We supply soft toys to a large retail chain, which reviews its whole range with us every year. For the next range it wants a leash-led walking plush unicorn for children from three years up.

1. Volume is 100,000 a year. The chain changes colours and trimmings between seasons, and that must not need new moulds.
2. Over horn, tail and hooves it measures at most 310 mm long, 250 mm wide and 320 mm high. It weighs under 450 g.
3. It walks when a child draws it by the leash, without batteries. The legs must visibly step, and head and tail must move with them. A toy that only slides along won't do.
4. It stands unaided when the leash is dropped.
5. It walks on hard floors and short carpet at 0.3 to 1.5 m/s, with the leash 25 to 50° above the floor, and doesn't fall over.
6. The leash gives at least 600 mm of free length.
7. It makes a light sound as it moves.
8. Body, head and legs feel soft in the hand.
9. It withstands the toy-test pulls with the body held: 70 N on the leash, and 90 N on anything else that a child can grip. Nothing may come off.
10. No sharp edge may come within reach, even if something inside breaks.
11. The maker is a soft-toy factory with a small moulding and press shop. Its moulds can have two side slides at most. Hand sewing is short, so only one seam per toy may be closed by hand.

---

The only power here is a child's arm, so the pull itself has to make the legs step. A foot must grip while the body moves on over it, store some of that movement, then let go and swing ahead. At the 450 g limit the toy weighs 4.4 N, about 1.15 N on each front hoof. All the walking happens within forces of that size, while the pull tests ask for 70 and 90 N. I therefore want soft movement and a separate, strong path for the pulls.

**Legs that step without a motor**

Pinned legs are the obvious choice. But a front hoof has to stand about 38 mm ahead of its root so that it has room to swing back, and 1.15 N × 38 mm is 44 N mm that a free pin can't hold. Each leg would need a pin, a stop and a return spring. A round spring wire does without the pin, but it is as supple sideways as fore and aft, and the hind hooves stand some 86 mm off centre, so they would splay. I choose a flat strip of hard stainless spring steel, 17 mm wide, lying across the toy. It bends fore and aft and is stiff sideways.

Each strip runs out flat from the frame, turns down through a quarter circle and ends at the hoof. The front ones are 0.35 mm thick. The hind ones are longer, so they get 0.45 mm. A swing of 25° spread evenly over some 75 mm of free front strip gives 190,000 × 0.175 × 0.436 / 75 = 193 MPa. The bend isn't even: I estimate 330 MPa, and up to 620 MPa at the clamp's corner, still to be tested. The clamp mouths are rounded for that reason.

**A hoof that grips and then lets go**

I estimate the front leg at 0.03 N/mm at the hoof. Hard plastic at a friction of 0.35 holds 0.4 N and winds the leg back only 13 mm. Rubber at 0.9 holds 1.0 N and winds it back about 35 mm, which is a step.

Rubber alone trips the toy, though. With the front leg wound back upright, I estimate the centre of gravity 35 mm behind the hoof. A leash 25° above the floor, tied 77 mm up, then lifts the hind hooves at 35/66 = 0.53 of the weight. That takes a friction of only 0.62.

So each hoof has three cross teeth. The two rear ones belong to a soft TPE tread and the front one is moulded on the hard ABS sole. The front hooves stand toes up by 24°, on the rubber. Once the leg has wound back a little over 20°, the hoof rolls onto the hard tooth and slips. The hind hooves stand toes down, on the hard tooth.

**The frame**

The spine is a strip of 0.3 × 24 mm standing on edge, so it carries the body without sagging and still yaws. Over its 60 mm between clamps, 15° takes 190,000 × 0.054 × 0.262 / 60 = 45 N mm. This lets diagonal pairs of feet take turns. The neck is a 0.3 × 16 mm strip that bends sideways. At 20° it pushes back with about 37 N mm, while a head of some 48 g leaning that far asks 9 N mm. It ends in a moulded paddle buried in the head's filling. The tail stands on a coil of 0.6 mm wire, 8 mm across.

Two ABS joiners hold the strips, at shoulder and hip. Each is split on the centre plane, so spine and neck strip are simply laid in and located by pegs. Twelve screws in all clamp them and close the joiners. The leg strips are riveted to the joiners' wings, under moulded clamps. Split this way, each half needs two slides in its mould, which is the shop's limit.

A 90 N pull on a hind hoof enters the strip 82 mm out, and is held by leg rivets at 15 and 32 mm. The worse rivet carries 90 × (82 − 15) / 17 = 355 N. On a 4 mm rivet in 3.15 mm of ABS that is 28 MPa. A 3 mm rivet would give 38 MPa, too close to yield at about 40.

**Keeping the pulls out of the cloth**

The leash is looped round a bar in the shoulder joiner, and the bell's cord runs through an eye in the same joiner. The leg strip is riveted to a PP cuff ring, and two screws draw sole, hoof shell and ring together. The sleeve's hem is tied under the ring's flange with a cable tie and should take little of that pull. Eyes, brows and nostrils are embroidered, so there is nothing to pull off.

A sleeve of braided aramid, coated with soft TPE, covers each leg strip and is pinned by rivets at both ends. It is meant to keep a broken strip sheathed. Spine and neck strip lie inside padding and filling, which won't hold back a raw end, so they have such a sleeve too. The joiners' pegs and the paddle's rivets pin it.

**Skin and padding**

Loose fibre in the trunk would pack round the spine and stiffen it. I use four hollow halves of moulded foam, 7 mm thick, with a gap at the waist that opens toward the flanks. Head and horn are filled with light bought fibre. The leg sleeves stay empty and slack so that the springs can swing.

Plush panels are cut flat with 6 mm allowances. Mane, forelocks and tail are woven-backed felt from steel-rule dies. The seasonal colours are all in cloth, felt, ribbon and thread, and none is in a moulding. All four hooves share one set of mouldings, 400,000 of each a year. Strips are blanked and pierced in compound dies, then brushed so that no edge is raw. Screws, rivets, ties, bell, ribbon and webbing are bought.

**Getting the frame inside**

The skin is sewn inside out, turned, and its head filled, with belly and hems open. The padded frame goes in at the belly, one leg at a time. The head's paddle is 74 mm long and the neck 42 mm across inside, so it has to go in end first; that is to be tried. A hoof 64 × 55 mm can't pass a sleeve about 42 mm across, so the hooves go on after that. The tail cap is tacked to the cloth at the rump's peak, and the belly is then closed by hand. A hoof comes off again with two screws; anything deeper means opening the belly.

**Check against the brief**

1. Seasonal changes: met. Trimmings change by die, cloth and thread only. Volume: not shown yet. Each toy has 26 injection mouldings, which makes 2.6 million a year, so cavities and machine hours have to be worked out with the shop.
2. Size: met, at about 274 × 223 × 285 mm of the 310 × 250 × 320 mm allowed. Mass: I budgeted 350 g, but the pieces add up to nearer 400 g. That is inside 450 g, to be confirmed on the scale, but the foam wraps, tongue and coil sleeve named below still have to fit into what is left.
3. Stepping without batteries: to be tested. I expect an uneven step with some slip. How far head and tail sway with it is open too; if it can't be seen, neck strip and tail coil must be made softer.
4. Standing: to be tested. The centre of gravity lies well between front and hind hooves.
5. Speed and floors: missed at the fast end, to be tested below it. I expect some falls from about 1.3 m/s up, so the fast end is the weak spot. A hoof that slips sooner would step less. The leash must pull from below the present 77 mm, where it already leaves the chest's underside, so the shoulder joiner needs a padded tongue that reaches out below. Its height is to be found by towing at 1.5 m/s, as a lower pull takes some grip off the front hooves. A leash at 50° does so too, and on short carpet the pile may catch the hard tooth, so both need towing as well. A tooth that catches must get a rounder crest.
6. Leash: met. 750 mm of webbing leaves about 680 mm after loop and knot, against 600 mm asked.
7. Sound: met by a 15 mm bell.
8. Softness: missed on the legs, to be tested elsewhere. Foam and fibre cover most of trunk and head, but the hard leg clamps reach out to the leg roots, and a child can feel the strip through the slack sleeve. Both need a soft foam wrap, and the step has to be tried again with it.
9. Pulls: missed on mane and forelocks, to be tested elsewhere. I estimate that the tread holds 150 N on one tooth, and about 105 N in a soft batch. The felt is the weak spot: the narrowest tail strip is 4.5 mm wide and 1 mm thick at its root, so 90 N puts 20 MPa on it, and common felt tears at a few MPa. The felt therefore has a woven polyester backing that bears 30 N per mm of width. The tail strips are cut along the weave, so the narrowest bears 4.5 × 30 = 135 N where it is whole. Needle holes weaken its sewn root, so that seam has to be pulled to 90 N, and the root widened if it tears. Mane and forelocks, at 10 to 11 MPa, are also too much for the felt alone, and the backing doesn't surely save them: their strips fan out or curve across the weave, so few threads run from root to tip. How to cut them along it has to be worked out.
10. Sharp edges: missed at the tail coil, to be tested elsewhere by breaking strips on purpose. The legs have no hard stop, only taut cloth. A child who folds a leg right back can break its strip, and the raw end may cut a thin shrunk sleeve. That is why the sleeves on legs, spine and neck strip are aramid. The tail coil needs a sleeve too, as foam and plush won't hold back a raw end. But no rivet or peg can pin one there, and the end of a 0.6 mm wire may slip between the yarns, so its sleeve and the hold for it have to be worked out.
11. Slides and hand sewing: met, with two slides at most and one hand-closed seam, though tail cap and collar also take a few hand tacks, which the factory has yet to agree to.

**What the unicorn still lacks**

The lower leash, the foam wraps, the tail coil's sleeve and a stronger cut of mane and forelocks aren't yet in the model that follows. All four hold up release, the coil's sleeve and the felt first, because they protect the child.

design.py (build123d, millimetres) builds the pieces and their assembly, and ends with product, the parts list, where each made piece names the folder of its shop programs. Part 1 of 2:

FILE: design.py
"""Leash-led walking plush unicorn: a sewn skin on a padded skeleton of spring strips, with four rubber-shod hooves."""

import math
from bisect import bisect
from functools import cache
from itertools import accumulate

from build123d import *


# ---------------------------------------------------------------- stance
BODY_PITCH = 15  # the spine falls toward the chest
BODY = Pos(-3, 0, 113.5) * Rot(0, BODY_PITCH, 0)  # x along the spine, z along the neck
SHOULDER_X, HIP_X = 38, -74
WAIST_X = -5  # a seam where the spine bends
NECK_X, NECK_R, NECK_Z0, NECK_Z1, NECK_ARC = 50, 23, 50, 58, 359.5
TAIL_X, TAIL_HINGE_Z = -55, 59
LEG_RANGE, SPINE_RANGE, NECK_RANGE, TAIL_RANGE = 25, 15, 20, 30

# ---------------------------------------------------------------- plush skin
CLOTH = 1.0  # short-pile polyester plush
SEAM = 6  # every panel is cut so much larger than it shows; the allowance lies inside
BELLY_Z = -21  # belly seam
EAR_SEAM_X, BRIDGE_X, GUSSET_HALF, GUSSET_Z = 54, 105, 19, 90  # the head's seams lie in planes
FAR = 200  # beyond every panel
# Guide rows of a stuffed shape: top x, z, bottom x, z, half width, belt (how far the widest line lies above the middle), fullness
TRUNK = [
    (-106, 9, -106, 3, 3, 0, 2), (-106, 28, -106, -15, 33, 0, 2.3), (-86, 48, -86, -30, 44, -0.1, 2.4), (-49, 66, -53, -32, 41, 0.1, 2.6),
    (-15, 52, -16, -40, 37, 0.05, 2.6), (12, 38, 18, -40, 36, -0.1, 2.5), (23, 37, 48, -28, 37, -0.2, 2.4), (26, 38, 69, 5, 27, 0, 2.1),
    (27, 41, 73, 28, NECK_R, 0, 2), *[(NECK_X - NECK_R, z, NECK_X + NECK_R, z, NECK_R, 0, 2) for z in (45, 51, 60, 70)]]
TRUNK_WRINKLES = dict(depth=1.1, pitch=19, slant=(1, 0, -0.45), between=(0.34, 0.7), wander=0.5)
HEAD = [
    (11, 107, 11, 101, 3, 0, 2), (11, 126, 11, 82, 22, 0, 2.1), (29, 147, 29, 64, 38, 0, 2.2), (56, 155, 56, 59, 52, -0.2, 2.4),
    (83, 149, 83, 62, 47, -0.15, 2.5), (99, 124, 99, 65, 34, -0.15, 2.6), (103, 111, 103, 66, 30, 0, 2.8), (120, 111, 120, 66, 26, 0, 2.8),
    (134, 105, 134, 73, 18, 0, 2.6), (134, 92, 134, 86, 3, 0, 2.2)]
PEAK_HIGH, PEAK_BEHIND, PEAK_AHEAD, PEAK_ASIDE = 12.5, 22, 14, 15  # the tail's spring lifts the rump to a soft peak: its height, and how far it spreads

# Guide rows of a sleeve, from its root: outer y, z, inner y, z, depth in front of the seams, depth behind them
CUFF_R = 21
HEM_R, HEM_Z = 17, 2.4  # the hem is drawn in under the cuff ring's flange
HOOF_ROLL, CUFF_BLEND = 7, (24, 44)  # each hoof leans in with its splayed leg; between these heights the sleeve turns with it
FORE = dict(
    x=SHOULDER_X, root_y=39, root_r=19, track=61, pitch=23, toe=1,
    rows=[(36, 19, 36, -19, 19, 19), (42, 19, 39, -19, 19, 19), (62, 17, 42, -19, 17, 22), (78, -8, 44, -24, 12, 28), (81, -36, 45, -39, 11, 31), (85, -57, 43, -56, 14, 31)],
    wrinkles=dict(depth=1.7, pitch=17, slant=(0.25, -0.2, 1), between=(0.17, 0.8), wander=1.3),
    strip=0.35, bow=25, knee=42, lean=10)  # its spring
HIND = dict(
    x=HIP_X, root_y=43, root_r=20, track=82, pitch=-1, toe=-10,
    rows=[(40, 20, 40, -20, 20, 20), (47, 20, 44, -20, 20, 20), (62, 20, 52, -22, 21, 19), (77, 6, 60, -21, 17, 18), (88, -15, 61, -21, 9, 18), (97, -34, 54, -37, 21, 20), (103, -52, 52, -54, 23, 22), (108, -72, 56, -72, 23, 23)],
    wrinkles=dict(depth=1.3, pitch=25, slant=(-0.45, 0.3, 1), between=(0.2, 0.82), wander=1.2),
    strip=0.45, bow=42, knee=66, lean=5)  # its spring
LEGS = dict(fore=FORE, hind=HIND)
DART_SEAT, DART = Pos(2, 75, -11.4) * Rot(28, 0, 0), (30, 30, 0.8)  # a seam across the front of each thigh
DART_DEEP = 0.4

# ---------------------------------------------------------------- face and trimmings
PATCH, EYE_BORDER = 0.5, 1.2  # the height of one layer of satin stitch, and the width of the raised border round an eye
EYE_SEAT, EYE_R = Plane((83, 43.3, 110.8), x_dir=(-0.89, 0.45, 0.04), z_dir=(0.45, 0.87, 0.18)), 46
EYE_LIDS = [[(15.8, -1.2), (14.4, 5.4), (10.6, 11.1), (3.5, 13.7), (-4, 12.3), (-9.5, 7.6), (-12.8, -0.4), (-15.9, -8)], [(-15.9, -8), (-11.4, -11.9), (-5.8, -14.1), (1.7, -13.1), (10, -8.8), (15.8, -1.2)]]
LASHES, LASH_ROOT, LASH_TIP = [[(10.5, 8.7), (14, 11.8), (15.7, 14.8)], [(12.6, 6.2), (17, 8.3), (19.5, 11.3)], [(13.6, 3.5), (18, 5.5), (20.6, 8.4)]], 1.6, 0.6
IRIS = [[(10, 8.8), (12.8, 3.4), (12.1, -4.1), (5.7, -9.8), (-4.4, -12.7), (-10.6, -10), (-12, -2)], [(-12, -2), (-9.5, -6.6), (-3.9, -9.3), (3.6, -7), (9.1, -1.9), (10.6, 4), (10, 8.8)]]
GLINTS = dict(large=(-4.4, 5.8, 6.4), small=(6.6, -1.4, 4))  # x, y, diameter
NOSTRIL_SEAT, NOSTRIL = Plane((122.6, 23.6, 92), x_dir=(0.07, 0.01, -0.99), z_dir=(0.43, 0.9, 0.04)), (3.8, 2.4)
BROW_SEAT, BROW_R = Plane((71, 37.7, 135.3), x_dir=(-0.97, 0.22, 0.06), z_dir=(0.21, 0.77, 0.61)), 50
BROW = [[(5, -2.8), (1, 0.6), (-5, 0.8)], [(-5, 0.8), (0.6, -1), (5, -2.8)]]
# Guide rows of an ear, from its root: inner x, y, outer x, y, depth in front of the seam, depth behind it
EAR = [(-3, 17.5, -3, -19, 2.8, 3), (3, 19.5, 3, -17.5, 3.2, 4), (11, 21.5, 15, -12, 5, 5.5), (20, 21.5, 24, -3, 5.5, 5.2), (28, 19.5, 30.5, 6, 4.4, 4), (33, 17.5, 34.5, 9.5, 3, 3), (33.4, 15.5, 34.1, 11.5, 1.8, 1.8)]
EAR_FULL, EAR_DISH, EAR_DISH_AT, EAR_DISH_R = 2.6, 2.2, (14, 6), 8  # the lining sinks in to a hollow
EAR_SEATS = dict(  # the left ear has flopped back
    left=Plane((47.8, 26, 139), x_dir=(-0.93, 0.06, 0.36), z_dir=(0.3, 0.68, 0.67)),
    right=Plane((48, -22.2, 142.2), x_dir=(-0.12, -0.52, 0.84), z_dir=(0.99, 0.02, 0.16)))
HORN_SEAT, HORN_LEAN = Pos(70.5, 0, 148.6) * Rot(0, 17, 0), -34
HORN = [(9.5, -10), (11.9, 1), (9.3, 10), (9.4, 15.5), (6.9, 21.5), (6.2, 26), (3.5, 31.5), (3.5, 34.5), (2.4, 38)]  # radius, height: waists and bulges in turn
HORN_TOP = 39.5
COLLAR_SEAT, COLLAR_WIDTH = Pos(47, 0, 31.5) * Rot(0, 52, 0), 10
COLLAR_TIP, COLLAR_TIP_SLANT, COLLAR_V = 38, 25, 106  # where the ribbon's ends are pinched together

# A felt strip runs from its root through bends (straight before it, angle, radius) to a slanted tip.
FELT, TIP_SLANT = 1.0, 5  # with a woven polyester backing that bears 30 N per mm of width; the tail's strips are cut along the weave
MANE_SEAT, MANE_ROOT, MANE_R, MANE_WIDTH, MANE_FIRST, MANE_STEP = Plane((57, 0, 105), x_dir=(1, 0, 0), z_dir=(0, -1, 0)), 42, 49, 8, 103, 13
MANE = [(0, 44, 8, 38), (1, 42, 10, 33), (8, 62, 10, 31), (11, 92, 10, 27), (8, 92, 12, 23), (6, 66, 10, 22), (6, 78, 8, 23), (6, 70, 8, 25), (6, 20, 14, 25), (16, 34, 15, 28)]  # sweep, bend, radius, end
LOCK_SEAT, LOCK_ROOT = Plane((EAR_SEAM_X, 0, 103), x_dir=(0, -1, 0), z_dir=(-1, 0, 0)), 45  # the forelocks are caught in the seam before the ears
LOCK_WIDTH, LOCK_FOLD_R, LOCK_FLAT = 9, 2.5, 1.2
LOCKS = {  # turn along the seam, heading, rise to the fold, its angle, radius of the droop, and the two edges from the fold on
    "right outer": (51.5, 70, 18, 108, 44, [(16.5, -15), (34, -14)], [(18, -5.5), (37, -6.5)]),
    "right middle": (65, 77.5, 12.5, 103, 49, [(17.5, -14.5), (36, -13.5)], [(18.5, -5.5), (38, -6)]),
    "right inner": (77.5, 82.5, 8, 98, 56, [(9.5, -9.5), (19.5, -10.5), (29, 1)], [(9.5, -2), (19, -4), (28, 2)]),
    "left inner": (103, 69, 7, 44, 78, [(16, 8.5), (32, 19)], [(15, 18), (30, 25)]),
    "left middle": (114, 110.5, 5.5, 95, 80, [(17, -0.5), (34, 3.5)], [(16, 7.5), (33, 11.5)]),
    "left outer": (127, 120.5, 7, 95, 100, [(17, 0.5), (34, 6.5)], [(15, 9), (30, 14)])}
TAIL_STRIPS = dict(  # root, heading, rise and roll there, radius of the droop, and its two edges
    outer=((-56, 2, 73.2), (276, 11, -9), 31.5, [(-1, -2.5), (13, -10.5), (27, -16.5), (42, -23)], [(1, 2.5), (25, -3.5), (48, -14.5), (71, -27)]),
    upper=((-57, 1.5, 72.4), (220, 5, 8.5), 51, [(-1.5, -2), (20.5, -15.5), (46.5, -22), (73, -22)], [(1.5, 2), (28.5, -6), (56.5, -10.5), (85, -8)]),
    middle=((-59, -2.5, 71.8), (232, -22, -11), 73, [(-0.5, -2.5), (21, -10), (44, -15.5), (67, -22)], [(0.5, 2.5), (24.5, -0.5), (49, -6.5), (74, -13.5)]),
    lower=((-61.5, 1, 71.3), (266, -3, 34), 38, [(-2, -1), (8, -29), (19, -56.5), (28.5, -85)], [(2, 1), (15.5, -21.5), (25.5, -45.5), (34.5, -70.5)]))
BOW_SEAT, BOW_WIDTH, BOW_THICK = Pos(-63.3, -3.5, 78.3) * Rot(0, -BODY_PITCH, 0) * Rot(0, 0, 20) * Rot(0, 25, 0), 5, 0.5
BOW = [(7, -40, 5), (3.5, 176, 0.6), (8, -31, 8), (2.5, -185, 4.1), (12, 171, 0.6), (7, -82, 5), (3, -30, 25)], 4  # a short end, a loop and a long end
BELL_AT, BELL_D, BELL_HIGH, BELL_ROUND, BELL_WALL, BELL_EYE = (54, 0, 75), 15, 14, 5, 0.4, 2.2
CORD, CORD_BEND_R = 2, 2.2
CORD_SEAM, CORD_EYE, CORD_HOLE = 6, (52, -0.5), 3  # so far from the bell its cord goes in at the chest seam, and then through the shoulder joiner
LEASH_X, LEASH_WIDTH, LEASH_THICK, LEASH_TWIST, LEASH_KNOT_Z = 42.5, 6, 0.6, -40, 77
LEASH_TURNS, LEASH_CORE, LEASH_FLAT, LEASH_ROLL_Z = 3, 2, 13, 27
LEASH_STEP = 4 * LEASH_THICK
LEASH_PLY = LEASH_STEP - 0.1

# ---------------------------------------------------------------- hoof; z = 0 is its widest line
HOOF = [(0, 0, 31.8, 27.4), (8, -0.3, 31.2, 27), (16, -1.4, 29.5, 26), (24, -3.6, 26.5, 24.2), (32, -7, 22, 21.6)]  # z, centre x, half length, half width
HOOF_BAND = [(-7, 0.2, 29, 24.9), (-3.5, 0, 31, 26.8)]  # under the widest line it rounds in to the sole
HOOF_ROOM = [(-8, 0.2, 28, 23.9), (8, 0.2, 27.7, 23.6), (17, -1, 26.3, 23.2), (22.5, -1, 21.5, 20), (25.5, 0, 15, 15)]  # at the toe it clears the sole's gate
HOOF_FOOT_Z = HOOF_BAND[0][0]
MOUTH_X, MOUTH_ARCH, MOUTH_ROUND = -6.5, [(-36, 6), (-6.5, 22.3), (26, 27.5)], 3  # the rim rises in an arch from heel to toe
DECK_TOP, DECK, BORE_DRAFT = -1.6, 1.8, 3.2
JAW, JAW_ANGLES, JAW_HIGH, HEEL_WALL_X = 1.6, (50, -50), 34, -14
HOOF_SCREW_Y = 12.3  # to each side of the tread
SOLE, SOLE_DOME, SOLE_FULL, SOLE_CROWN_X, SOLE_WALL, SOLE_RIM = (27.5, 23.6), 10, 3, -6, 1.6, 2.5
GRIPS, GRIP_CREST, GRIP_BACK, GRIP_RAMP = [(-19.5, 19), (-12, 22.5), (-4, 22.5)], 1.9, 6, 32  # x, depth; ratchet teeth, steep behind and ramped in front
SOFT_GRIPS, TOE_GRIP, TOE_CORE_Z = GRIPS[:-1], GRIPS[-1], -19  # the rear teeth are the tread's; the front one is part of the sole, and cored
TREAD_X, TREAD, TREAD_ROUND, TREAD_ROOT_Z = -14.5, (16, 16), 1.5, -15.5
TREAD_FLANGE, TREAD_FLANGE_PLAY, TREAD_WALL, TREAD_FLOOR_Z, TREAD_SQUEEZE = 3, 0.4, 3.2, -13.5, 0.2
DECK_UNDER, POCKET = DECK_TOP - DECK, [size - 2 * TREAD_WALL for size in TREAD]
TREAD_TOP = DECK_UNDER + TREAD_SQUEEZE
SOLE_BOSS, SOLE_RECESS, SOLE_SEAT_Z = 8.4, 5.6, -6.4
RING_R, RING_Z, RING_WALL, SKIRT_WALL = CUFF_R - CLOTH, 10, 2, 1.6
SPIGOT, SPIGOT_HOLE, SPIGOT_LONG, LEAD_IN = 5.6, 5.9, 1.4, 0.5
LUG_X, LUG, ANKLE_Z, ANKLE_RIVET_Z, ANKLE_RIVET_PITCH = -3, (3, 20, 15.5), 30, 20, 7.5
TIE, TIE_Z, TIE_SQUEEZE, TIE_HEAD = (1, 2.5), 6.6, 0.3, (3.6, 4.4, 4.6)  # a 2.5 mm cable tie

# ---------------------------------------------------------------- skeleton
DRAFT, INSIDE_R = 1, 0.6
SCREW_D, SCREW_HOLE, SCREW_BOSS, HOOF_SCREW, FRAME_SCREW = 2.6, 2.9, 6, 14, 12
PILOT_MOUTH, PILOT_END = 2.2, 2.0  # a drafted pilot hole for a thread-forming screw
RIVET_D, RIVET_HOLE, PEG_D, PEG_HOLE = 3, 3.2, 3, 3.3
LEG_RIVET_D, LEG_RIVET_HOLE, LEG_RIVETS, LEG_GRIP = 4, 4.2, (15, 32), 6.4
LEG_WIDTH, LEG_START, LEG_BEND_R, STRIP_CORNER = 17, 9, 5, 3
STRIP, SPINE_WIDTH, NECK_WIDTH = 0.3, 24, 16
STRIP_END = 5  # beyond the last hole
# A guard of coated aramid braid covers each flat spring. Each end of it is pinned by a rivet or a peg, so a broken strip stays sheathed.
GUARD, GUARD_SQUEEZE, GUARD_END = 0.4, 0.1, 4  # its wall, how much a clamp squeezes it, and how far it runs past its rivet or peg
FLARE, FLARE_R = 3, 6  # a clamp's mouth is rounded, so that no strip bends over an edge
PLATE, PLATE_ROUND, BOSS_TOP = 3, 3, 9.5
WING_WIDTH, WING_END, WING_RIB, WING_RIB_DEEP, CLAMP_THICK = 20, 38, 1.6, 3, 2.5
SPINE_MOUTHS, NECK_MOUTH = dict(fore=(14, 1), hind=(-46, -1)), 25  # where a strip enters a joiner, and the way in
PEG_IN, SCREWS_IN, SPINE_SCREW_PITCH, NECK_SCREW_PITCH = 5, 13, 13, 8  # a peg locates each strip's end, and two screws behind it clamp the bare steel
JOINERS = dict(  # its plate, and the screws that pass no strip
    fore=([(14, -16), (26, -26), (36.5, -26), (37.5, -17), (45, -17), (56, -1.5), (61, 12), (61, NECK_MOUTH), (37, NECK_MOUTH), (28, 19), (14, 16)], [(34, 15.5), (40, -13.5)]),
    hind=([(-81, -18.5), (-62, -18.5), (-46, -16), (-46, 15), (-40, 19.5), (-40, 29), (-70, 29), (-81, 19)], [(-72.5, 15), (-68, -14.5), (TAIL_X - 10.5, 24), (TAIL_X + 10.5, 24)]))
LEASH_LEAN, LEASH_RISE, LEASH_SLOT, LEASH_BAR = -66, 22, (7, 2.4), 6  # from the knot back to a slot in the shoulder joiner's keel, and the depth of the bar before the slot
PADDLE, PADDLE_AT, PADDLE_THICK, PADDLE_RIM, PADDLE_RIVETS = (74, 30), (62, 104), 2, 3, (95, 112)
COIL_D, COIL_WIRE, COIL_TURNS, COIL_PRELOAD, COIL_Z0, COIL_Z1, COIL_PLAY = 8, 0.6, 22, 1, 17, 67, 0.4
COIL_PITCH = (COIL_Z1 - COIL_Z0 - 3 * COIL_WIRE) / COIL_TURNS
SOCKET_BORE, SOCKET_WALL, SOCKET_TOP = 7.95, 2, 29
TOOTH, TOOTH_FROM_END, SOCKET_TEETH = (0.5, 2, 1), 3, 3  # reach, width and height of the teeth that stand between the coil's turns
CAP_D, CAP_R, CAP_HIGH, CAP_STEM, CAP_CORE = 13, 8, 4.4, 10, 2.6
CAP_WINDOW, CAP_WINDOW_DRAFT = (1.6, 2.4), 4
FILL_DENSITY = 0.03  # g/cm3 of the hollow fibre in head and horn
PAD_UNDER, PAD_WALL = 2, 7  # the trunk is padded with moulded foam, which lies so far under the skin's face
PAD_GAP, PAD_GAP_ANGLE = 5, 5  # the gap at the waist opens toward the flanks
PAD_PLAY, PAD_COIL_R = 1, 7  # the room round a joiner and the tail spring

FOOT, HANGING = (Align.CENTER, Align.CENTER, Align.MIN), (Align.CENTER, Align.CENTER, Align.MAX)


def sin(degrees):
    return math.sin(math.radians(degrees))


def cos(degrees):
    return math.cos(math.radians(degrees))


def leg_frame(leg):
    """At the leg's root on the centre plane, z up along the leg."""
    return Pos((BODY * Pos(leg["x"], 0, 0)).position) * Rot(0, -leg["pitch"], 0)


def ankle(leg, side, share=1):
    """The turn of a hoof on its leg, about the ankle rivets, seen from the middle of the cuff at the hoof's widest line."""
    return Pos(0, 0, ANKLE_RIVET_Z) * Rot(0, -share * leg["toe"], 0) * Rot(share * side * HOOF_ROLL, 0, 0) * Pos(0, 0, -ANKLE_RIVET_Z)


def leg_length(leg):
    """From the root to the hoof's widest line, so that the lowest grip stands on the floor."""
    hoof = leg_frame(leg) * ankle(leg, 1)
    crests = [(x - MOUTH_X, (TREAD_TOP + depth) * sin(DRAFT) - TREAD[1] / 2, GRIP_CREST - depth) for x, depth in GRIPS]
    return (min((hoof * Pos(crest)).position.Z for crest in crests) - GRIP_CREST) / cos(leg["pitch"])


def cuff_frame(leg, side, share=1):
    """Of the cuff ring, in the leg's frame."""
    return Pos(0, side * leg["track"], -leg_length(leg)) * ankle(leg, side, share)


def hoof_frame(leg, side):
    return leg_frame(leg) * cuff_frame(leg, side) * Pos(-MOUTH_X, 0, 0)


def spring_frame(leg):
    """x down the leg spring's thigh, z forward."""
    return leg_frame(leg) * Rot(0, 90 + leg["lean"], 0)


def other_side(plane):
    flip = lambda v: (v.X, -v.Y, v.Z)
    return Plane(flip(plane.origin), x_dir=flip(-plane.x_dir), z_dir=flip(plane.z_dir))


def mirrored(piece, about=Plane.XZ):
    with BuildPart() as twin:
        add(piece)
        mirror(about=about, mode=Mode.REPLACE)
    return twin.part


# ================================================================ stuffed shapes
def blend(rows, t):
    """The row at t (0 to 1) on the cubic B-spline that the guide rows steer."""
    spans = len(rows) - 3
    knots, k = [0] * 3 + list(range(spans + 1)) + [spans] * 3, min(int(t * spans), spans - 1)
    near = list(rows[k:k + 4])
    for level in (1, 2, 3):
        for j in range(3, level - 1, -1):
            f = (t * spans - knots[j + k]) / (knots[j + k + 4 - level] - knots[j + k])
            near[j] = [a + (b - a) * f for a, b in zip(near[j - 1], near[j])]
    return near[3]


def wrinkle(p, along, turn, depth, pitch, slant, between, wander):
    """Height of the folds of slack cloth at p; they die away at both ends of their stretch."""
    s, f = p.dot(Vector(slant)), min(max((along - between[0]) / (between[1] - between[0]), 0), 1)
    return depth * min(2 * math.sin(math.pi * f) ** 2, 1) * math.sin(math.tau * s / pitch + wander * math.sin(2 * turn + s / 14))


def rings(rows, plane, count, wrinkles=None, around=30, fine=600):
    """Rings of points at even steps along a stuffed shape. A row: two points in the seam plane, the depth to each side of it, belt, fullness."""
    samples = [blend(rows, k / fine)[:6] for k in range(fine + 1)]
    run, grid = [0, *accumulate(map(math.dist, samples, samples[1:]))], []
    for along in (i / (count - 1) for i in range(count)):
        k = min(bisect(run, along * run[-1]), fine) - 1
        au, av, bu, bv, plus, minus, belt, full = blend(rows, (k + (along * run[-1] - run[k]) / (run[k + 1] - run[k])) / fine)
        middle, ring = plane.from_local_coords(((au + bu) / 2, (av + bv) / 2, 0)), []
        for turn in (math.tau * (j / around - 0.25) for j in range(around)):
            r = (abs(math.cos(turn)) ** full + abs(math.sin(turn)) ** full) ** (-1 / full)
            c, d = r * math.cos(turn), r * math.sin(turn)
            f = (1 + c + belt * (1 - c * c)) / 2
            p = plane.from_local_coords((bu + (au - bu) * f, bv + (av - bv) * f, d * (plus + minus) / 2 + d * d * (plus - minus) / 2))
            ring.append(p + (p - middle).normalized() * wrinkle(p, along, turn, **wrinkles) if wrinkles else p)
        grid.append(ring)
    return grid


def stuffed(grid, inset):
    """The solid lofted through the rings, with its face moved in by inset."""
    wires, n = [], len(grid[0])
    for i, ring in enumerate(grid):
        before, after = grid[max(i - 1, 0)], grid[min(i + 1, len(grid) - 1)]
        points = [p - (ring[(j + 1) % n] - ring[j - 1]).cross(after[j] - before[j]).normalized() * inset for j, p in enumerate(ring)]
        if i in (0, len(grid) - 1):  # the ends stay flat
            normal = (ring[n // 3] - ring[0]).cross(ring[-n // 3] - ring[0]).normalized()
            level = sum(p.dot(normal) for p in points) / n
            points = [p + normal * (level - p.dot(normal)) for p in points]
        loop, step = points + points[:3], n // 3
        way = lambda j: (8 * (loop[j + 1] - points[j - 1]) - (loop[j + 2] - points[j - 2])) / 12
        wires.append(Wire([Edge.make_spline(loop[j:j + step + 1], [way(j), 0.99 * way(j + step)], parameters=list(range(step + 1)), scale=False) for j in range(0, n, step)]))
    return Solid.make_loft(wires)


def both_sides(rows):
    return [(*row[:5], *row[4:]) for row in rows]


def peak(p):
    """How far the tail's spring lifts the cloth at p."""
    along = ((p.X - TAIL_X) / PEAK_AHEAD) ** 2 if p.X > TAIL_X else ((TAIL_X - p.X) / PEAK_BEHIND) ** 3
    return Vector(0, 0, PEAK_HIGH * math.exp(-along - (p.Y / PEAK_ASIDE) ** 2) * (p.Z > 0))


@cache
def trunk(inset):
    from_neck = [[p + peak(p) for p in ring[::-1]] for ring in rings(both_sides(TRUNK), Plane.XZ, 60, TRUNK_WRINKLES)[::-1]]
    return stuffed(from_neck, inset)


@cache
def smooth_trunk(inset):
    return stuffed([ring[::-1] for ring in rings(both_sides(TRUNK), Plane.XZ, 30)[::-1]], inset)


@cache
def skull(inset):
    return stuffed(rings(both_sides(HEAD), Plane.XZ, 36), inset)


@cache
def head_shape(inset):
    with BuildPart() as head:
        add(skull(inset))
        with Locations((NECK_X, 0, NECK_Z0)):
            Cylinder(NECK_R - inset, GUSSET_Z - NECK_Z0, align=FOOT, rotation=(0, 0, 45))
    return head.part


@cache
def body_shape(pair, inset):
    """The trunk with the roots of one pair of legs."""
    leg = LEGS[pair]
    with BuildPart() as body:
        add(trunk(inset))
        with Locations((leg["x"], 0, 0)):
            Cylinder(leg["root_r"] - inset, 2 * leg["root_y"] + 8, rotation=(90, 0, 20))
    return body.part


@cache
def sleeve_shape(pair, inset):
    leg = LEGS[pair]
    length, upright = leg_length(leg), cuff_frame(leg, 1, 0).inverse()
    cuff = [(leg["track"] + CUFF_R, z - length, leg["track"] - CUFF_R, z - length, CUFF_R, CUFF_R) for z in (22, 13, 4, -7)]
    turns = [cuff_frame(leg, 1, k / 20) * upright for k in range(21)]
    share = lambda p: min(max((CUFF_BLEND[1] - p.Z - length) / (CUFF_BLEND[1] - CUFF_BLEND[0]), 0), 1)
    grid = [[(turns[round(20 * share(p))] * Pos(p)).position for p in ring] for ring in rings([(*row, 0, 2) for row in leg["rows"] + cuff], Plane.YZ, 44, leg["wrinkles"])]
    with BuildPart() as hem:
        with Locations(cuff_frame(leg, 1) * Pos(0, 0, RING_Z - CLOTH + inset)):
            Cylinder(2 * CUFF_R, CUFF_R, align=HANGING)
            Cylinder(HEM_R - inset, CUFF_R, align=HANGING, rotation=(0, 0, 90), mode=Mode.SUBTRACT)
    with BuildPart() as sleeve:
        add(stuffed(grid, inset))
        add(hem.part, mode=Mode.SUBTRACT)
    return sleeve.part


@cache
def ear_shape(inset):
    dish = lambda p: Vector(0, 0, EAR_DISH * math.exp(-(math.dist((p.X, p.Y), EAR_DISH_AT) / EAR_DISH_R) ** 2) * (p.Z > 0))
    return stuffed([[p - dish(p) for p in ring] for ring in rings([(*row, 0, EAR_FULL) for row in EAR], Plane.XY, 22)], inset)


@cache
def horn_shape(inset):
    profile = [(r - inset, h) for r, h in HORN]
    with BuildPart() as horn:
        with BuildSketch(Plane.YZ.rotated((0, HORN_LEAN, 0))):
            with BuildLine():
                for k in range(0, len(profile) - 1, 2):
                    ThreePointArc(profile[k:k + 3])
                TangentArc((0, HORN_TOP - inset), profile[-1], tangent=(1, 0))
                Polyline((0, HORN_TOP - inset), (0, profile[0][1]), profile[0])
            make_face()
        revolve(axis=Axis((0, 0, 0), (sin(HORN_LEAN), 0, cos(HORN_LEAN))))
    return horn.part


def between(shape, x=(-FAR, FAR), y=(-FAR, FAR), z=(-FAR, FAR), less=()):
    """What lies of a shape between these seam planes, less other shapes."""
    with BuildPart() as part:
        add(shape)
        with Locations((x[0], y[0], z[0])):
            Box(x[1] - x[0], y[1] - y[0], z[1] - z[0], align=Align.MIN, mode=Mode.INTERSECT)
        for other in less:
            add(other, mode=Mode.SUBTRACT)
    return part.part


def sleeve_cut(pair, face):
    leg = LEGS[pair]
    return sleeve_shape, [pair], dict(x=(0, FAR) if face == "front" else (-FAR, 0), y=(leg["root_y"], FAR), z=(HEM_Z - leg_length(leg), FAR))


# Each panel of the left side or the middle: the shape that it covers, which one, and the planes of its seams
PANELS = {
    "poll": (head_shape, [], dict(x=(-FAR, EAR_SEAM_X), y=(0, FAR), z=(NECK_Z1, FAR))),
    "cheek": (head_shape, [], dict(x=(EAR_SEAM_X, FAR), y=(GUSSET_HALF, FAR), z=(NECK_Z1, FAR))),
    "forehead": (head_shape, [], dict(x=(EAR_SEAM_X, BRIDGE_X), y=(-GUSSET_HALF, GUSSET_HALF), z=(GUSSET_Z, FAR))),
    "muzzle": (head_shape, [], dict(x=(BRIDGE_X, FAR), y=(-GUSSET_HALF, GUSSET_HALF))),
    "chin": (head_shape, [], dict(x=(EAR_SEAM_X, BRIDGE_X), y=(-GUSSET_HALF, GUSSET_HALF), z=(NECK_Z1, GUSSET_Z))),
    "shoulder": (body_shape, ["fore"], dict(x=(WAIST_X, FAR), y=(0, FORE["root_y"]), z=(BELLY_Z, NECK_Z0))),
    "haunch": (body_shape, ["hind"], dict(x=(-FAR, WAIST_X), y=(0, HIND["root_y"]), z=(BELLY_Z, FAR))),
    "fore belly": (trunk, [], dict(x=(WAIST_X, FAR), z=(-FAR, BELLY_Z))),
    "hind belly": (trunk, [], dict(x=(-FAR, WAIST_X), z=(-FAR, BELLY_Z))),
    "ear": (ear_shape, [], dict(x=(-1, FAR), z=(-FAR, 0))),
    "ear lining": (ear_shape, [], dict(x=(-1, FAR), z=(0, FAR))),
    "horn": (horn_shape, [], dict(y=(0, FAR), z=(0, FAR))),
    **{f"{pair}leg {face}": sleeve_cut(pair, face) for pair in LEGS for face in ("front", "back")},
}


@cache
def panel(name):
    """One panel of cloth as it lies in the stuffed toy, up to its seam lines. It is cut flat, with its allowances."""
    shape, which, seams = PANELS[name]
    return between(shape(*which, 0), less=[shape(*which, CLOTH)], **seams)


# ================================================================ skin
def make_left_poll():
    return panel("poll")


def make_right_poll():
    return mirrored(make_left_poll())


def make_left_cheek():
    return panel("cheek")


def make_right_cheek():
    return mirrored(make_left_cheek())


def make_forehead():
    return panel("forehead")


def make_muzzle():
    return panel("muzzle")


def make_chin():
    return panel("chin")


def make_neck():
    with BuildPart() as neck:  # the knit stretches as the head sways; a band of its own, whose allowances lap inside head and shoulders
        with BuildSketch(Plane.XZ):
            with Locations((2 * CLOTH - NECK_R, -SEAM)):
                Rectangle(CLOTH, NECK_Z1 - NECK_Z0 + 2 * SEAM, align=(Align.MAX, Align.MIN))
        revolve(axis=Axis.Z, revolution_arc=NECK_ARC)
    return neck.part


def make_left_shoulder():
    return panel("shoulder")


def make_right_shoulder():
    return mirrored(make_left_shoulder())


def make_left_haunch():
    return panel("haunch")


def make_right_haunch():
    return mirrored(make_left_haunch())


def make_fore_belly():
    return panel("fore belly")


def make_hind_belly():
    return panel("hind belly")


def make_left_foreleg_front():
    return panel("foreleg front")


def make_left_foreleg_back():
    return panel("foreleg back")


def make_right_foreleg_front():
    return mirrored(make_left_foreleg_front())


def make_right_foreleg_back():
    return mirrored(make_left_foreleg_back())


@cache
def make_left_hindleg_front():
    with BuildPart() as dart:
        with Locations(DART_SEAT):
            Box(*DART, align=(Align.MIN, Align.CENTER, Align.CENTER))
        add(sleeve_shape("hind", DART_DEEP), mode=Mode.SUBTRACT)
    with BuildPart() as front:
        add(panel("hindleg front"))
        add(dart.part, mode=Mode.SUBTRACT)
    return front.part


def make_left_hindleg_back():
    return panel("hindleg back")


def make_right_hindleg_front():
    return mirrored(make_left_hindleg_front())


def make_right_hindleg_back():
    return mirrored(make_left_hindleg_back())


def make_left_ear():
    return panel("ear")


def make_right_ear():
    return mirrored(make_left_ear())


def make_left_ear_lining():
    return panel("ear lining")


def make_right_ear_lining():
    return mirrored(make_left_ear_lining())


def make_left_horn():
    return panel("horn")


def make_right_horn():
    return mirrored(make_left_horn())


def collar_shape(inset):
    """The neck inside the ribbon, and the V to which the ribbon is drawn in front."""
    with BuildPart() as shape:
        for z in (-COLLAR_WIDTH, COLLAR_WIDTH):
            tip = COLLAR_TIP - z * sin(COLLAR_TIP_SLANT) - inset / sin(COLLAR_V / 2)
            with BuildSketch(Plane.XY.offset(z)):
                Polygon((tip, 0), *[(tip - 2 * COLLAR_WIDTH * cos(COLLAR_V / 2), side * 2 * COLLAR_WIDTH * sin(COLLAR_V / 2)) for side in (1, -1)], align=None)
        loft()
        add(COLLAR_SEAT.inverse() * trunk(inset - CLOTH))
    return shape.part


def make_collar():
    return between(collar_shape(0), z=(-COLLAR_WIDTH / 2, COLLAR_WIDTH / 2), less=[collar_shape(CLOTH)])


# ================================================================ embroidery
def outline(curves):
    with BuildSketch() as shape:
        with BuildLine():
            for points in curves:
                Spline(points) if len(points) > 2 else Line(points)
        make_face()
    return shape.sketch


def curled(sketch, radius, thickness):
    """A flat cut laid on a cylinder along y that touches z = 0 from below. Its thickness lies outside."""
    with BuildPart() as prism:
        extrude(sketch, amount=radius, both=True)
    arc = Edge.make_three_point_arc(*[(radius * sin(a), -FAR / 2, radius * (cos(a) - 1)) for a in (-80, 0, 80)])
    patch = Face.extrude(arc, (0, FAR, 0)) & prism.part
    with BuildPart() as piece:
        thicken(patch.faces().sort_by(SortBy.AREA)[-1], amount=thickness, normal_override=(0, 0, 1))
    return piece.part


@cache
def make_left_eye():
    with BuildSketch() as eye:
        add(outline(EYE_LIDS))
        for root, middle, tip in LASHES:
            across = (Vector(tip) - Vector(root)).normalized().rotate(Axis.Z, 90) / 2
            edges = [[Vector(p) + across * side * w for p, w in zip((root, middle, tip), (LASH_ROOT, (LASH_ROOT + LASH_TIP) / 2, LASH_TIP))] for side in (1, -1)]
            add(outline([*edges, [e[0] for e in edges], [e[-1] for e in edges]]))
    with BuildSketch() as border:
        add(outline(EYE_LIDS))
        offset(amount=-EYE_BORDER, mode=Mode.SUBTRACT)
    with BuildPart() as stitches:
        add([curled(eye.sketch, EYE_R, PATCH), curled(border.sketch, EYE_R, 2 * PATCH)])
    return stitches.part


def make_right_eye():
    return mirrored(make_left_eye(), Plane.YZ)


@cache
def make_left_iris():
    return curled(outline(IRIS), EYE_R + PATCH, PATCH)


def make_right_iris():
    return mirrored(make_left_iris(), Plane.YZ)


def glint(size):
    with BuildPart() as dot:
        Cylinder(GLINTS[size][2] / 2, PATCH, align=FOOT)
    return dot.part


def make_large_glint():
    return glint("large")


def make_small_glint():
    return glint("small")


def glint_place(size, side):
    x, y, _ = GLINTS[size]
    return Pos(0, y, -EYE_R) * Rot(0, side * math.degrees(math.asin(x / EYE_R)), 0) * Pos(0, 0, EYE_R + PATCH - 0.03)


def make_nostril():
    with BuildPart() as nostril:
        with BuildSketch():
            Ellipse(*NOSTRIL)
        extrude(amount=PATCH)
    return nostril.part


@cache
def make_left_brow():
    return curled(outline(BROW), BROW_R, PATCH)


def make_right_brow():
    return mirrored(make_left_brow(), Plane.YZ)


# ================================================================ strips
def run(bends, end):
    """The middle line of a strip that starts along +x: its points, each with its heading, and for an arc its midpoint."""
    at, heading, stations = Vector(0, 0), 0, [(Vector(0, 0), 0, None)]
    for straight, angle, radius in [*bends, (end, 0, 0)]:
        at += Vector(cos(heading), sin(heading)) * straight
        stations.append((at, heading, None))
        if angle:
            arc = lambda a: at + Vector(sin(heading + a) - sin(heading), cos(heading) - cos(heading + a)) * math.copysign(radius, angle)
            middle, at, heading = (arc(angle / 2), heading + angle / 2), arc(angle), heading + angle
            stations.append((at, heading, middle))
    return stations


def strip(bends, end, width, thickness, slant=0):
    """A strip along +x, centred on y and z, that bends toward +z for positive angles."""
    stations = run(bends, end)
    edge = lambda p, heading, side: p + Vector(-sin(heading), cos(heading)) * side * thickness / 2
    with BuildPart() as piece:
        with BuildSketch(Plane.XZ):
            with BuildLine():
                for side in (1, -1):
                    for (a, ha, _), (b, hb, middle) in zip(stations, stations[1:]):
                        ThreePointArc(edge(a, ha, side), edge(*middle, side), edge(b, hb, side)) if middle else Line(edge(a, ha, side), edge(b, hb, side))
                for p, heading, _ in (stations[0], stations[-1]):
                    Line(edge(p, heading, 1), edge(p, heading, -1))
            make_face()
        extrude(amount=width / 2, both=True)
        if slant:
            tip, heading, _ = stations[-1]
            with BuildSketch(Pos(tip.X, 0, tip.Y) * Rot(0, -heading, 0)):
                Polygon((1, -width), (slant / 2, -width), (-1.5 * slant, width), (slant, width), (slant, -width), align=None)
            extrude(amount=thickness, both=True, mode=Mode.SUBTRACT)
    return piece.part


def mane_strips():
    """x, y, heading, bends and end of each strip, in the flat."""
    turns = [MANE_FIRST + k * MANE_STEP for k in range(len(MANE))]
    return [((MANE_R - 2) * cos(a), (MANE_R - 2) * sin(a), a + sweep, [(5, bend, radius)], end) for a, (sweep, bend, radius, end) in zip(turns, MANE)]


def mane_band():
    first, last = MANE_FIRST - MANE_STEP / 2, MANE_FIRST + (len(MANE) - 0.5) * MANE_STEP
    with BuildSketch() as band:
        Circle(MANE_R)
        Circle(MANE_ROOT, mode=Mode.SUBTRACT)
        Polygon((0, 0), *[(FAR * cos(a), FAR * sin(a)) for a in (first, (first + last) / 2, last)], align=None, mode=Mode.INTERSECT)
    return band.sketch


@cache
def make_mane():
    with BuildPart() as comb:
        extrude(mane_band(), amount=FELT / 2, both=True)
        for x, y, heading, bends, end in mane_strips():
            with Locations(Pos(x, y) * Rot(0, 0, heading)):
                add(strip(bends, end, MANE_WIDTH, FELT, TIP_SLANT))
    return comb.part


def flat_blade(one, other):
    return outline([one, other, [one[0], other[0]], [one[-1], other[-1]]])


def blade(radius, one, other):
    """A blade of felt between two edges. It starts along +x, centred on z, and droops on a cylinder along y."""
    flat = flat_blade(one, other)
    middle = flat.bounding_box().center().X
    seen = lambda p: ((radius - FELT / 2) * math.sin((p.X - middle) / radius), p.Y)
    steps = lambda edge: 1 if abs((edge @ 1 - edge @ 0).X) < 0.01 else 10
    arch = curled(outline([[seen(edge @ (k / steps(edge))) for k in range(steps(edge) + 1)] for edge in flat.edges()]), radius - FELT / 2, FELT)
    with BuildPart() as piece:
        with Locations(Pos(0, 0, -radius) * Rot(0, math.degrees(middle / radius), 0) * Pos(0, 0, radius - FELT / 2)):
            add(arch)
    return piece.part


def lock_fold(which):
    rise, angle = LOCKS[which][2:4]
    return [(rise, -angle, LOCK_FOLD_R)], LOCK_FLAT


def lock_blade(which):
    radius, one, other = LOCKS[which][4:]
    return radius, [(0, -LOCK_WIDTH / 2), *one], [(0, LOCK_WIDTH / 2), *other]


@cache
def forelock(which):
    """It rises from its seam, folds forward and falls over the brow."""
    tip, heading, _ = run(*lock_fold(which))[-1]
    with BuildPart() as lock:
        add(strip(*lock_fold(which), LOCK_WIDTH, FELT))
        with Locations(Pos(tip.X, 0, tip.Y) * Rot(0, -heading, 0)):
            add(blade(*lock_blade(which)))
    return lock.part


def make_left_inner_forelock():
    return forelock("left inner")


def make_left_middle_forelock():
    return forelock("left middle")


def make_left_outer_forelock():
    return forelock("left outer")


def make_right_inner_forelock():
    return forelock("right inner")


def make_right_middle_forelock():
    return forelock("right middle")


def make_right_outer_forelock():
    return forelock("right outer")


def lock_place(which):
    turn, heading = LOCKS[which][:2]
    return LOCK_SEAT.location * Pos(LOCK_ROOT * cos(turn), LOCK_ROOT * sin(turn)) * Rot(0, 0, heading)


def tail_blade(which):
    return TAIL_STRIPS[which][2:]


def make_outer_tail_strip():
    return blade(*tail_blade("outer"))


def make_upper_tail_strip():
    return blade(*tail_blade("upper"))


def make_middle_tail_strip():
    return blade(*tail_blade("middle"))


def make_lower_tail_strip():
    return blade(*tail_blade("lower"))


def tail_place(which):
    root, (heading, rise, roll), *_ = TAIL_STRIPS[which]
    return BODY * Pos(root) * Rot(0, 0, heading) * Rot(0, -rise, 0) * Rot(roll, 0, 0)


def make_tail_bow():
    return strip(*BOW, BOW_WIDTH, BOW_THICK)


# ================================================================ hoof
def ovals(rows, ruled=False):
    with BuildPart() as shape:
        for z, x, a, b in rows:
            with BuildSketch(Plane.XY.offset(z)):
                with Locations((x, 0)):
                    Ellipse(a, b)
        loft(ruled=ruled)
    return shape.part


HOOF_SCREWS = [(MOUTH_X, side * HOOF_SCREW_Y) for side in (1, -1)]
COLLAR_TOP = TREAD_TOP - TREAD_FLANGE


def over_mouth():
    """All that lies above the arch of the rim."""
    with BuildPart() as room:
        with BuildSketch(Plane.XZ):
            with BuildLine():
                ThreePointArc(MOUTH_ARCH)
                Polyline(MOUTH_ARCH[-1], (MOUTH_ARCH[-1][0], FAR), (MOUTH_ARCH[0][0], FAR), MOUTH_ARCH[0])
            make_face()
        extrude(amount=FAR, both=True)
    return room.part


def bore_r(z):
    return CUFF_R + (z - RING_Z + CLOTH) * math.tan(math.radians(BORE_DRAFT))


def hoof_bore():
    """The room for the cuff above the deck, which widens toward the mouth."""
    with BuildPart() as room:
        with Locations((MOUTH_X, 0, DECK_TOP)):
            Cone(bore_r(DECK_TOP), bore_r(DECK_TOP + JAW_HIGH), JAW_HIGH, align=FOOT, rotation=(0, 0, 180))
    return room.part


def jaw(angle):
    """A drafted rib inside the toe, which stands proud of the bore until it is trimmed."""
    with BuildPart() as rib:
        with BuildSketch(Pos(MOUTH_X, 0, DECK_UNDER) * Rot(0, 0, angle) * Plane.YZ.offset(CUFF_R - 2).location):
            Trapezoid(JAW + 0.6, JAW_HIGH, 89.4, align=(Align.CENTER, Align.MAX), rotation=180)
        extrude(amount=15)
    return rib.part


@cache
def make_hoof_shell():
    with BuildPart() as inside:  # a deck for the cuff ring, which also backs the tread, a full wall round the heel, and jaws in the toe
        add([jaw(angle) for angle in JAW_ANGLES])
        with BuildSketch(Plane.XZ):
            Polygon((-FAR, DECK_UNDER), (HEEL_WALL_X, DECK_UNDER), (HEEL_WALL_X + JAW_HIGH * sin(DRAFT), JAW_HIGH), (-FAR, JAW_HIGH), align=None)
        extrude(amount=FAR, both=True)
        with Locations((MOUTH_X, 0, DECK_UNDER)):
            Cone(bore_r(DECK_UNDER), bore_r(DECK_TOP), DECK, align=FOOT, rotation=(0, 0, 180))
    with BuildPart() as room:
        add(ovals(HOOF_ROOM, ruled=True))
        add(inside.part, mode=Mode.SUBTRACT)
    with BuildPart() as shell:
        add([ovals(HOOF), ovals([*HOOF_BAND, HOOF[0]])])
        add(over_mouth(), mode=Mode.SUBTRACT)
        fillet(shell.faces().filter_by(GeomType.CYLINDER)[0].edges(), MOUTH_ROUND)
        add([room.part, hoof_bore()], mode=Mode.SUBTRACT)
        with Locations(*[(x, y, DECK_TOP) for x, y in HOOF_SCREWS]):
            Cylinder(SPIGOT_HOLE / 2, DECK, align=HANGING, mode=Mode.SUBTRACT)
            Cone(SPIGOT_HOLE / 2, SPIGOT_HOLE / 2 + LEAD_IN, LEAD_IN, align=HANGING, mode=Mode.SUBTRACT)
    return shell.part


def sole_axes(inset):
    return [size - 1.3 * inset for size in SOLE]


def sole_dome(inset):
    """The sole bulges most under the leg, behind the middle of the hoof."""
    half_axes = sole_axes(inset)
    return ovals([(HOOF_FOOT_Z - (SOLE_DOME - inset) * (1 - f ** SOLE_FULL), SOLE_CROWN_X * (1 - f), *[f * size for size in half_axes]) for f in (0.2, 0.4, 0.6, 0.8, 1)])


def tread_plug(grow=0):
    """The tread's body, which tapers downward through its window in the sole."""
    with BuildPart() as plug:
        with BuildSketch(Plane.XY.offset(COLLAR_TOP)):
            with Locations((TREAD_X, 0)):
                RectangleRounded(TREAD[0] + 2 * grow, TREAD[1] + 2 * grow, TREAD_ROUND + grow)
        extrude(amount=-2 * SOLE_DOME, taper=DRAFT if grow <= 0 else -DRAFT)
    return plug.part


def sole_bosses():
    with BuildPart() as bosses:
        with Locations(*[(x, y, DECK_UNDER) for x, y in HOOF_SCREWS]):
            Cone(SOLE_BOSS / 2 + 0.25, SOLE_BOSS / 2, 1.5 * SOLE_DOME, align=HANGING)
    return bosses.part


def sole_room(inset):
    """What lies so far inside the dome, and above it."""
    half_axes = sole_axes(inset)
    with BuildPart() as room:
        add([sole_dome(inset), ovals([(HOOF_FOOT_Z, 0, *half_axes), (0, 0, *[size + 0.15 for size in half_axes])])])
    return room.part


def grip_outline(x, depth, inset=0):
    """A tooth seen from the side, with its faces moved in by inset."""
    crest = GRIP_CREST - inset
    flanks = [(Vector(way * cos(lean), -sin(lean)) * crest, Vector(way * sin(lean), cos(lean)) * depth / cos(lean)) for way, lean in ((-1, GRIP_BACK), (1, GRIP_RAMP))]
    with BuildSketch() as tooth:
        with Locations((x, GRIP_CREST - depth)):
            Circle(crest)
            Polygon(flanks[0][0], flanks[1][0], sum(flanks[1], Vector()), sum(flanks[0], Vector()), align=None)
    return tooth.sketch


def toe_grip(inset):
    """The hard front tooth, as wide as the tread. A hoof that is wound back rolls off its rubber onto it and slips, before the pull can tip the toy onto its nose."""
    with BuildPart() as tooth:
        with BuildSketch(Plane.XZ):
            add(grip_outline(*TOE_GRIP, inset))
        extrude(amount=TREAD[1], both=True)
        with BuildSketch(Plane.XY.offset(COLLAR_TOP)):
            Rectangle(SOLE[0], TREAD[1] - 2 * inset)
        extrude(amount=-2 * SOLE_DOME, taper=DRAFT, mode=Mode.INTERSECT)
    return tooth.part


@cache
def make_sole():
    toe_core = between(toe_grip(SOLE_WALL), z=(TOE_CORE_Z, FAR), less=[tread_plug(SOLE_WALL)])
    with BuildPart() as stands:  # a collar on which the tread's flange lies, and two screw bosses
        add([tread_plug(SOLE_WALL), sole_bosses()])
        add(sole_room(SOLE_WALL / 2), mode=Mode.INTERSECT)
    with BuildPart() as sole:
        add([sole_dome(0), ovals([(HOOF_FOOT_Z, 0, *SOLE), (HOOF_FOOT_Z + SOLE_RIM, 0, *[r - 0.1 for r in SOLE])])])
        add(toe_grip(0))
        add([sole_room(SOLE_WALL), toe_core], mode=Mode.SUBTRACT)
        add(stands.part)
        add(tread_plug(), mode=Mode.SUBTRACT)
        with Locations(*[(x, y, SOLE_SEAT_Z) for x, y in HOOF_SCREWS]):
            Cone(SOLE_RECESS / 2 + 0.15, SOLE_RECESS / 2, 12, align=HANGING, mode=Mode.SUBTRACT)
            Cylinder(SCREW_HOLE / 2, -2 * SOLE_SEAT_Z, mode=Mode.SUBTRACT)
    return sole.part


def tread_pocket():
    with BuildPart() as pocket:
        with BuildSketch(Plane.XY.offset(TREAD_TOP)):
            with Locations((TREAD_X, 0)):
                RectangleRounded(*POCKET, TREAD_ROUND)
        extrude(amount=TREAD_FLOOR_Z - TREAD_TOP, taper=DRAFT)
    return pocket.part


@cache
def make_tread():
    """Soft teeth that grip the floor, so that the pull winds the leg back until the hoof lifts and swings ahead.
    Its flange runs all round and is shut in between sole and shell, so that a pull on one tooth can't peel it out."""
    with BuildPart() as tread:
        with BuildSketch(Plane.XZ):
            add([grip_outline(*grip) for grip in SOFT_GRIPS])
            with Locations((GRIPS[0][0], TREAD_ROOT_Z)):
                Rectangle(TREAD[0], -TREAD_ROOT_Z, align=Align.MIN)
        extrude(amount=TREAD[1], both=True)
        add(tread_plug(), mode=Mode.INTERSECT)
        with BuildSketch(Plane.XY.offset(COLLAR_TOP)):
            with Locations((TREAD_X, 0)):
                RectangleRounded(*[size + 2 * TREAD_FLANGE for size in TREAD], TREAD_ROUND)
            Ellipse(*[size - TREAD_FLANGE_PLAY for size in sole_axes(SOLE_WALL)], mode=Mode.INTERSECT)
            with Locations(*HOOF_SCREWS):
                Circle(SOLE_BOSS / 2 + TREAD_FLANGE_PLAY, mode=Mode.SUBTRACT)
        extrude(amount=TREAD_FLANGE)
        add(tread_pocket(), mode=Mode.SUBTRACT)
    return tread.part


RING_BOSSES = [(x - MOUTH_X, y) for x, y in HOOF_SCREWS]

ANKLE_RIVETS = [side * ANKLE_RIVET_PITCH / 2 for side in (1, -1)]
ANKLE_HOLES = [(-STRIP_END - y * sin(HOOF_ROLL), y * cos(HOOF_ROLL)) for y in ANKLE_RIVETS]  # from the tip of a left leg spring
ANKLE_RIVET_PLACES = [Pos(LUG_X + LUG[0], y, ANKLE_RIVET_Z) * Rot(0, 90, 0) for y in ANKLE_RIVETS]


@cache
def make_cuff_ring():
    """The leg spring is riveted to its lug, and the sleeve's hem is tied round its skirt, under the flange. Two spigots find their holes in the shell's deck and lead the screws to their pilots."""
    skirt_r, skirt_high = HEM_R - CLOTH, RING_Z - DECK_TOP
    with BuildPart() as ring:
        with Locations((0, 0, RING_Z)):
            Cylinder(RING_R, RING_WALL, align=FOOT)
        chamfer(ring.edges().group_by(Axis.Z)[0], LEAD_IN)
        with BuildSketch(Plane.XY.offset(RING_Z)):
            Circle(skirt_r)
            Circle(skirt_r - SKIRT_WALL, mode=Mode.SUBTRACT)
            Rectangle(SKIRT_WALL, 2 * skirt_r - SKIRT_WALL)
        extrude(amount=-skirt_high, taper=DRAFT)
        with Locations(*[(x, y, DECK_TOP) for x, y in RING_BOSSES]):
            Cone(SPIGOT_HOLE / 2 + LEAD_IN, SPIGOT_HOLE / 2 + LEAD_IN + 0.15, skirt_high, align=FOOT)
            Cylinder(SPIGOT / 2, SPIGOT_LONG, align=HANGING)
        chamfer(ring.edges().group_by(Axis.Z)[0], LEAD_IN)
        with Locations(*[(x, y, DECK_TOP - SPIGOT_LONG) for x, y in RING_BOSSES]):
            Cone(PILOT_MOUTH / 2, PILOT_END / 2 - 0.05, RING_Z + RING_WALL - DECK_TOP + SPIGOT_LONG, align=FOOT, mode=Mode.SUBTRACT)
            Cone(SCREW_HOLE / 2, PILOT_MOUTH / 2 - 0.1, LEAD_IN, align=FOOT, mode=Mode.SUBTRACT)
        with BuildSketch(Plane.YZ.offset(LUG_X)) as lug:
            with Locations((0, RING_Z + RING_WALL)):
                Rectangle(*LUG[1:], align=(Align.CENTER, Align.MIN))
            fillet(lug.vertices().group_by(Axis.Y)[-1], PLATE_ROUND)
            with Locations(*[(y, ANKLE_RIVET_Z) for y in ANKLE_RIVETS]):
                Circle(RIVET_HOLE / 2, mode=Mode.SUBTRACT)
        extrude(amount=LUG[0])
        flange = ring.faces().filter_by(Axis.Z).filter_by_position(Axis.Z, RING_Z + 1, RING_Z + RING_WALL + 1)[0]
        fillet(flange.edges().filter_by(GeomType.LINE), INSIDE_R)
    return ring.part


# ================================================================ skeleton
def leg_bends(leg):
    """Knee and ankle of a leg spring below its bow, and the length of the tab that lies against the cuff ring's lug."""
    knee = Vector(-leg["knee"] * sin(leg["lean"]), -leg["knee"] * cos(leg["lean"]))
    tab = Vector(LUG_X - GUARD + GUARD_SQUEEZE - leg["strip"] / 2, ANKLE_Z - ANKLE_RIVET_Z).rotate(Axis.Z, leg["toe"])
    shin = Vector(0, ANKLE_RIVET_Z - leg_length(leg)) + tab - knee
    rake = math.degrees(math.atan2(shin.X, -shin.Y))
    at_knee, at_ankle = (LEG_BEND_R * math.tan(math.radians(angle / 2)) for angle in (leg["lean"] + rake, rake - leg["toe"]))
    bends = [(leg["knee"] - leg["bow"] - at_knee, leg["lean"] + rake, LEG_BEND_R), (shin.length - at_knee - at_ankle, leg["toe"] - rake, LEG_BEND_R)]
    return bends, ANKLE_Z - at_ankle - ANKLE_RIVET_Z + STRIP_END


def leg_strip(leg, start, grow=0):
    """From the joiner an arm runs out flat to a quarter circle, the bow, and from there down into the leg. grow adds a guard's wall."""
    turn, width, thick = leg["track"] - leg["bow"], LEG_WIDTH + 2 * grow, leg["strip"] + 2 * grow
    bends, tab = leg_bends(leg)
    tip, heading, _ = run(bends, tab)[-1]
    end = Pos(leg["bow"] + tip.X, leg["track"], tip.Y) * Rot(0, -heading, 0)
    with BuildPart() as spring:
        with BuildSketch() as bow:
            with Locations((leg["bow"], turn)):
                Circle(leg["bow"] + width / 2)
                Circle(leg["bow"] - width / 2, mode=Mode.SUBTRACT)
                Rectangle(FAR, FAR, align=(Align.MAX, Align.MIN), mode=Mode.INTERSECT)
            with Locations((0, start)):
                Rectangle(width, turn - start, align=(Align.CENTER, Align.MIN))
            if not grow:
                fillet(bow.vertices().group_by(Axis.Y)[0], STRIP_CORNER)
            with Locations(*[(0, y) for y in LEG_RIVETS]):
                Circle(LEG_RIVET_HOLE / 2, mode=Mode.SUBTRACT)
        extrude(amount=thick / 2, both=True)
        with Locations((leg["bow"], leg["track"], 0)):
            add(strip(bends, tab + 2 * grow, width, thick))
        if not grow:
            fillet([e for e in spring.edges() if abs(e.length - thick) < 0.01 and (e.center() - end.position).length < width / 2 + 0.1], STRIP_CORNER)
        with Locations(*[end * Pos(spot) for spot in ANKLE_HOLES]):
            Cylinder(RIVET_HOLE / 2, 2 * thick, mode=Mode.SUBTRACT)
    return spring.part


@cache
def leg_spring(pair):
    return leg_strip(LEGS[pair], LEG_START)


def make_left_foreleg_spring():
    return leg_spring("fore")


def make_right_foreleg_spring():
    return mirrored(leg_spring("fore"))


def make_left_hindleg_spring():
    return leg_spring("hind")


def make_right_hindleg_spring():
    return mirrored(leg_spring("hind"))


def pierced_strip(holes, width):
    """A flat strip along x with holes (x, y, diameter) and rounded corners."""
    first, last = min(holes)[0] - STRIP_END, max(holes)[0] + STRIP_END
    with BuildSketch() as blank:
        with Locations(((first + last) / 2, 0)):
            RectangleRounded(last - first, width, STRIP_CORNER)
        for x, y, d in holes:
            with Locations((x, y)):
                Circle(d / 2, mode=Mode.SUBTRACT)
    return blank.sketch


def clamped_end(mouth, way, pitch):
    """The holes for a peg and two screws."""
    return [(mouth + way * PEG_IN, 0, PEG_HOLE), *[(mouth + way * SCREWS_IN, side * pitch / 2, SCREW_HOLE) for side in (1, -1)]]


SPINE_HOLES = {pair: clamped_end(*mouth, SPINE_SCREW_PITCH) for pair, mouth in SPINE_MOUTHS.items()}
NECK_HOLES, PADDLE_HOLES = clamped_end(NECK_MOUTH, -1, NECK_SCREW_PITCH), [(z, 0, RIVET_HOLE) for z in PADDLE_RIVETS]


def joiner_spots(pair, hole):
    """Where a joiner has pegs or screws through its strips."""
    holes = SPINE_HOLES[pair] + [(NECK_X + y, x, d) for x, y, d in NECK_HOLES if pair == "fore"]
    return [(x, z) for x, z, d in holes if d == hole]


def joiner_screws(pair):
    return joiner_spots(pair, SCREW_HOLE) + JOINERS[pair][1]


def spine_outline():
    return pierced_strip(SPINE_HOLES["fore"] + SPINE_HOLES["hind"], SPINE_WIDTH)


def neck_outline():
    return pierced_strip(NECK_HOLES + PADDLE_HOLES, NECK_WIDTH)


def make_spine():
    with BuildPart() as spine:
        extrude(spine_outline(), amount=STRIP / 2, both=True)
    return spine.part


def make_neck_spring():
    with BuildPart() as spring:
        extrude(neck_outline(), amount=STRIP / 2, both=True)
    return spring.part


SPINE_PLACE, NECK_PLACE = Rot(90, 0, 0), Pos(NECK_X, 0, 0) * Rot(90, 0, 90)
INNER_FACE = Plane.XZ.offset(-STRIP / 2)  # of a left joiner; its normal points to the right


def rebate(deep, width, high):
    """The room for a guard, so high, beside the face z = 0 of a clamp, from its rounded mouth at x = 0 inward along -x."""
    rise = FLARE_R - math.sqrt(FLARE_R ** 2 - FLARE ** 2)
    with BuildPart() as room:
        with BuildSketch(Plane.XZ):
            with BuildLine():
                Polyline((0, high + rise), (1, high + rise), (1, -1), (-deep, -1), (-deep, high), (-FLARE, high))
                TangentArc((-FLARE, high), (0, high + rise), tangent=(1, 0))
            make_face()
        extrude(amount=width / 2, both=True)
    return room.part


LEG_GUARD_START = LEG_RIVETS[1] - GUARD_END - 1


def wing_thick(leg):
    return LEG_GRIP - CLAMP_THICK - leg["strip"]


def wing_frame(leg):
    """On the face of a joiner's wing that the leg spring lies against."""
    return BODY.inverse() * spring_frame(leg) * Pos(0, 0, leg["strip"] / 2)


def clamp_face():
    """What is taken out of a wing and a leg clamp: the rivet holes and the guard's rebate."""
    with BuildPart() as room:
        with Locations(Pos(0, WING_END) * Rot(0, 0, 90)):
            add(rebate(WING_END - LEG_GUARD_START + 0.5, 2 * WING_WIDTH, GUARD - GUARD_SQUEEZE))
        with Locations(*[(0, y, 0) for y in LEG_RIVETS]):
            Cylinder(LEG_RIVET_HOLE / 2, 2 * LEG_GRIP)
    return room.part


def wing(leg):
    thick = wing_thick(leg)
    with BuildPart() as channel:
        with BuildSketch(Plane.YZ):
            Polygon((BOSS_TOP, 0), (WING_END, 0), (WING_END, thick + 1), (BOSS_TOP, thick + WING_RIB_DEEP), align=None)
        extrude(amount=WING_WIDTH / 2, both=True)
        with BuildSketch(Plane.XZ):
            with Locations((0, thick)):
                RectangleRounded(WING_WIDTH - 2 * WING_RIB, WING_WIDTH, INSIDE_R, align=(Align.CENTER, Align.MIN))
        extrude(amount=FAR, both=True, mode=Mode.SUBTRACT)
        extrude(channel.faces().sort_by(Axis.Y)[0], amount=BOSS_TOP - STRIP / 2 - PLATE, taper=-DRAFT)  # its root
        add(clamp_face(), mode=Mode.SUBTRACT)
    return wing_frame(leg) * channel.part
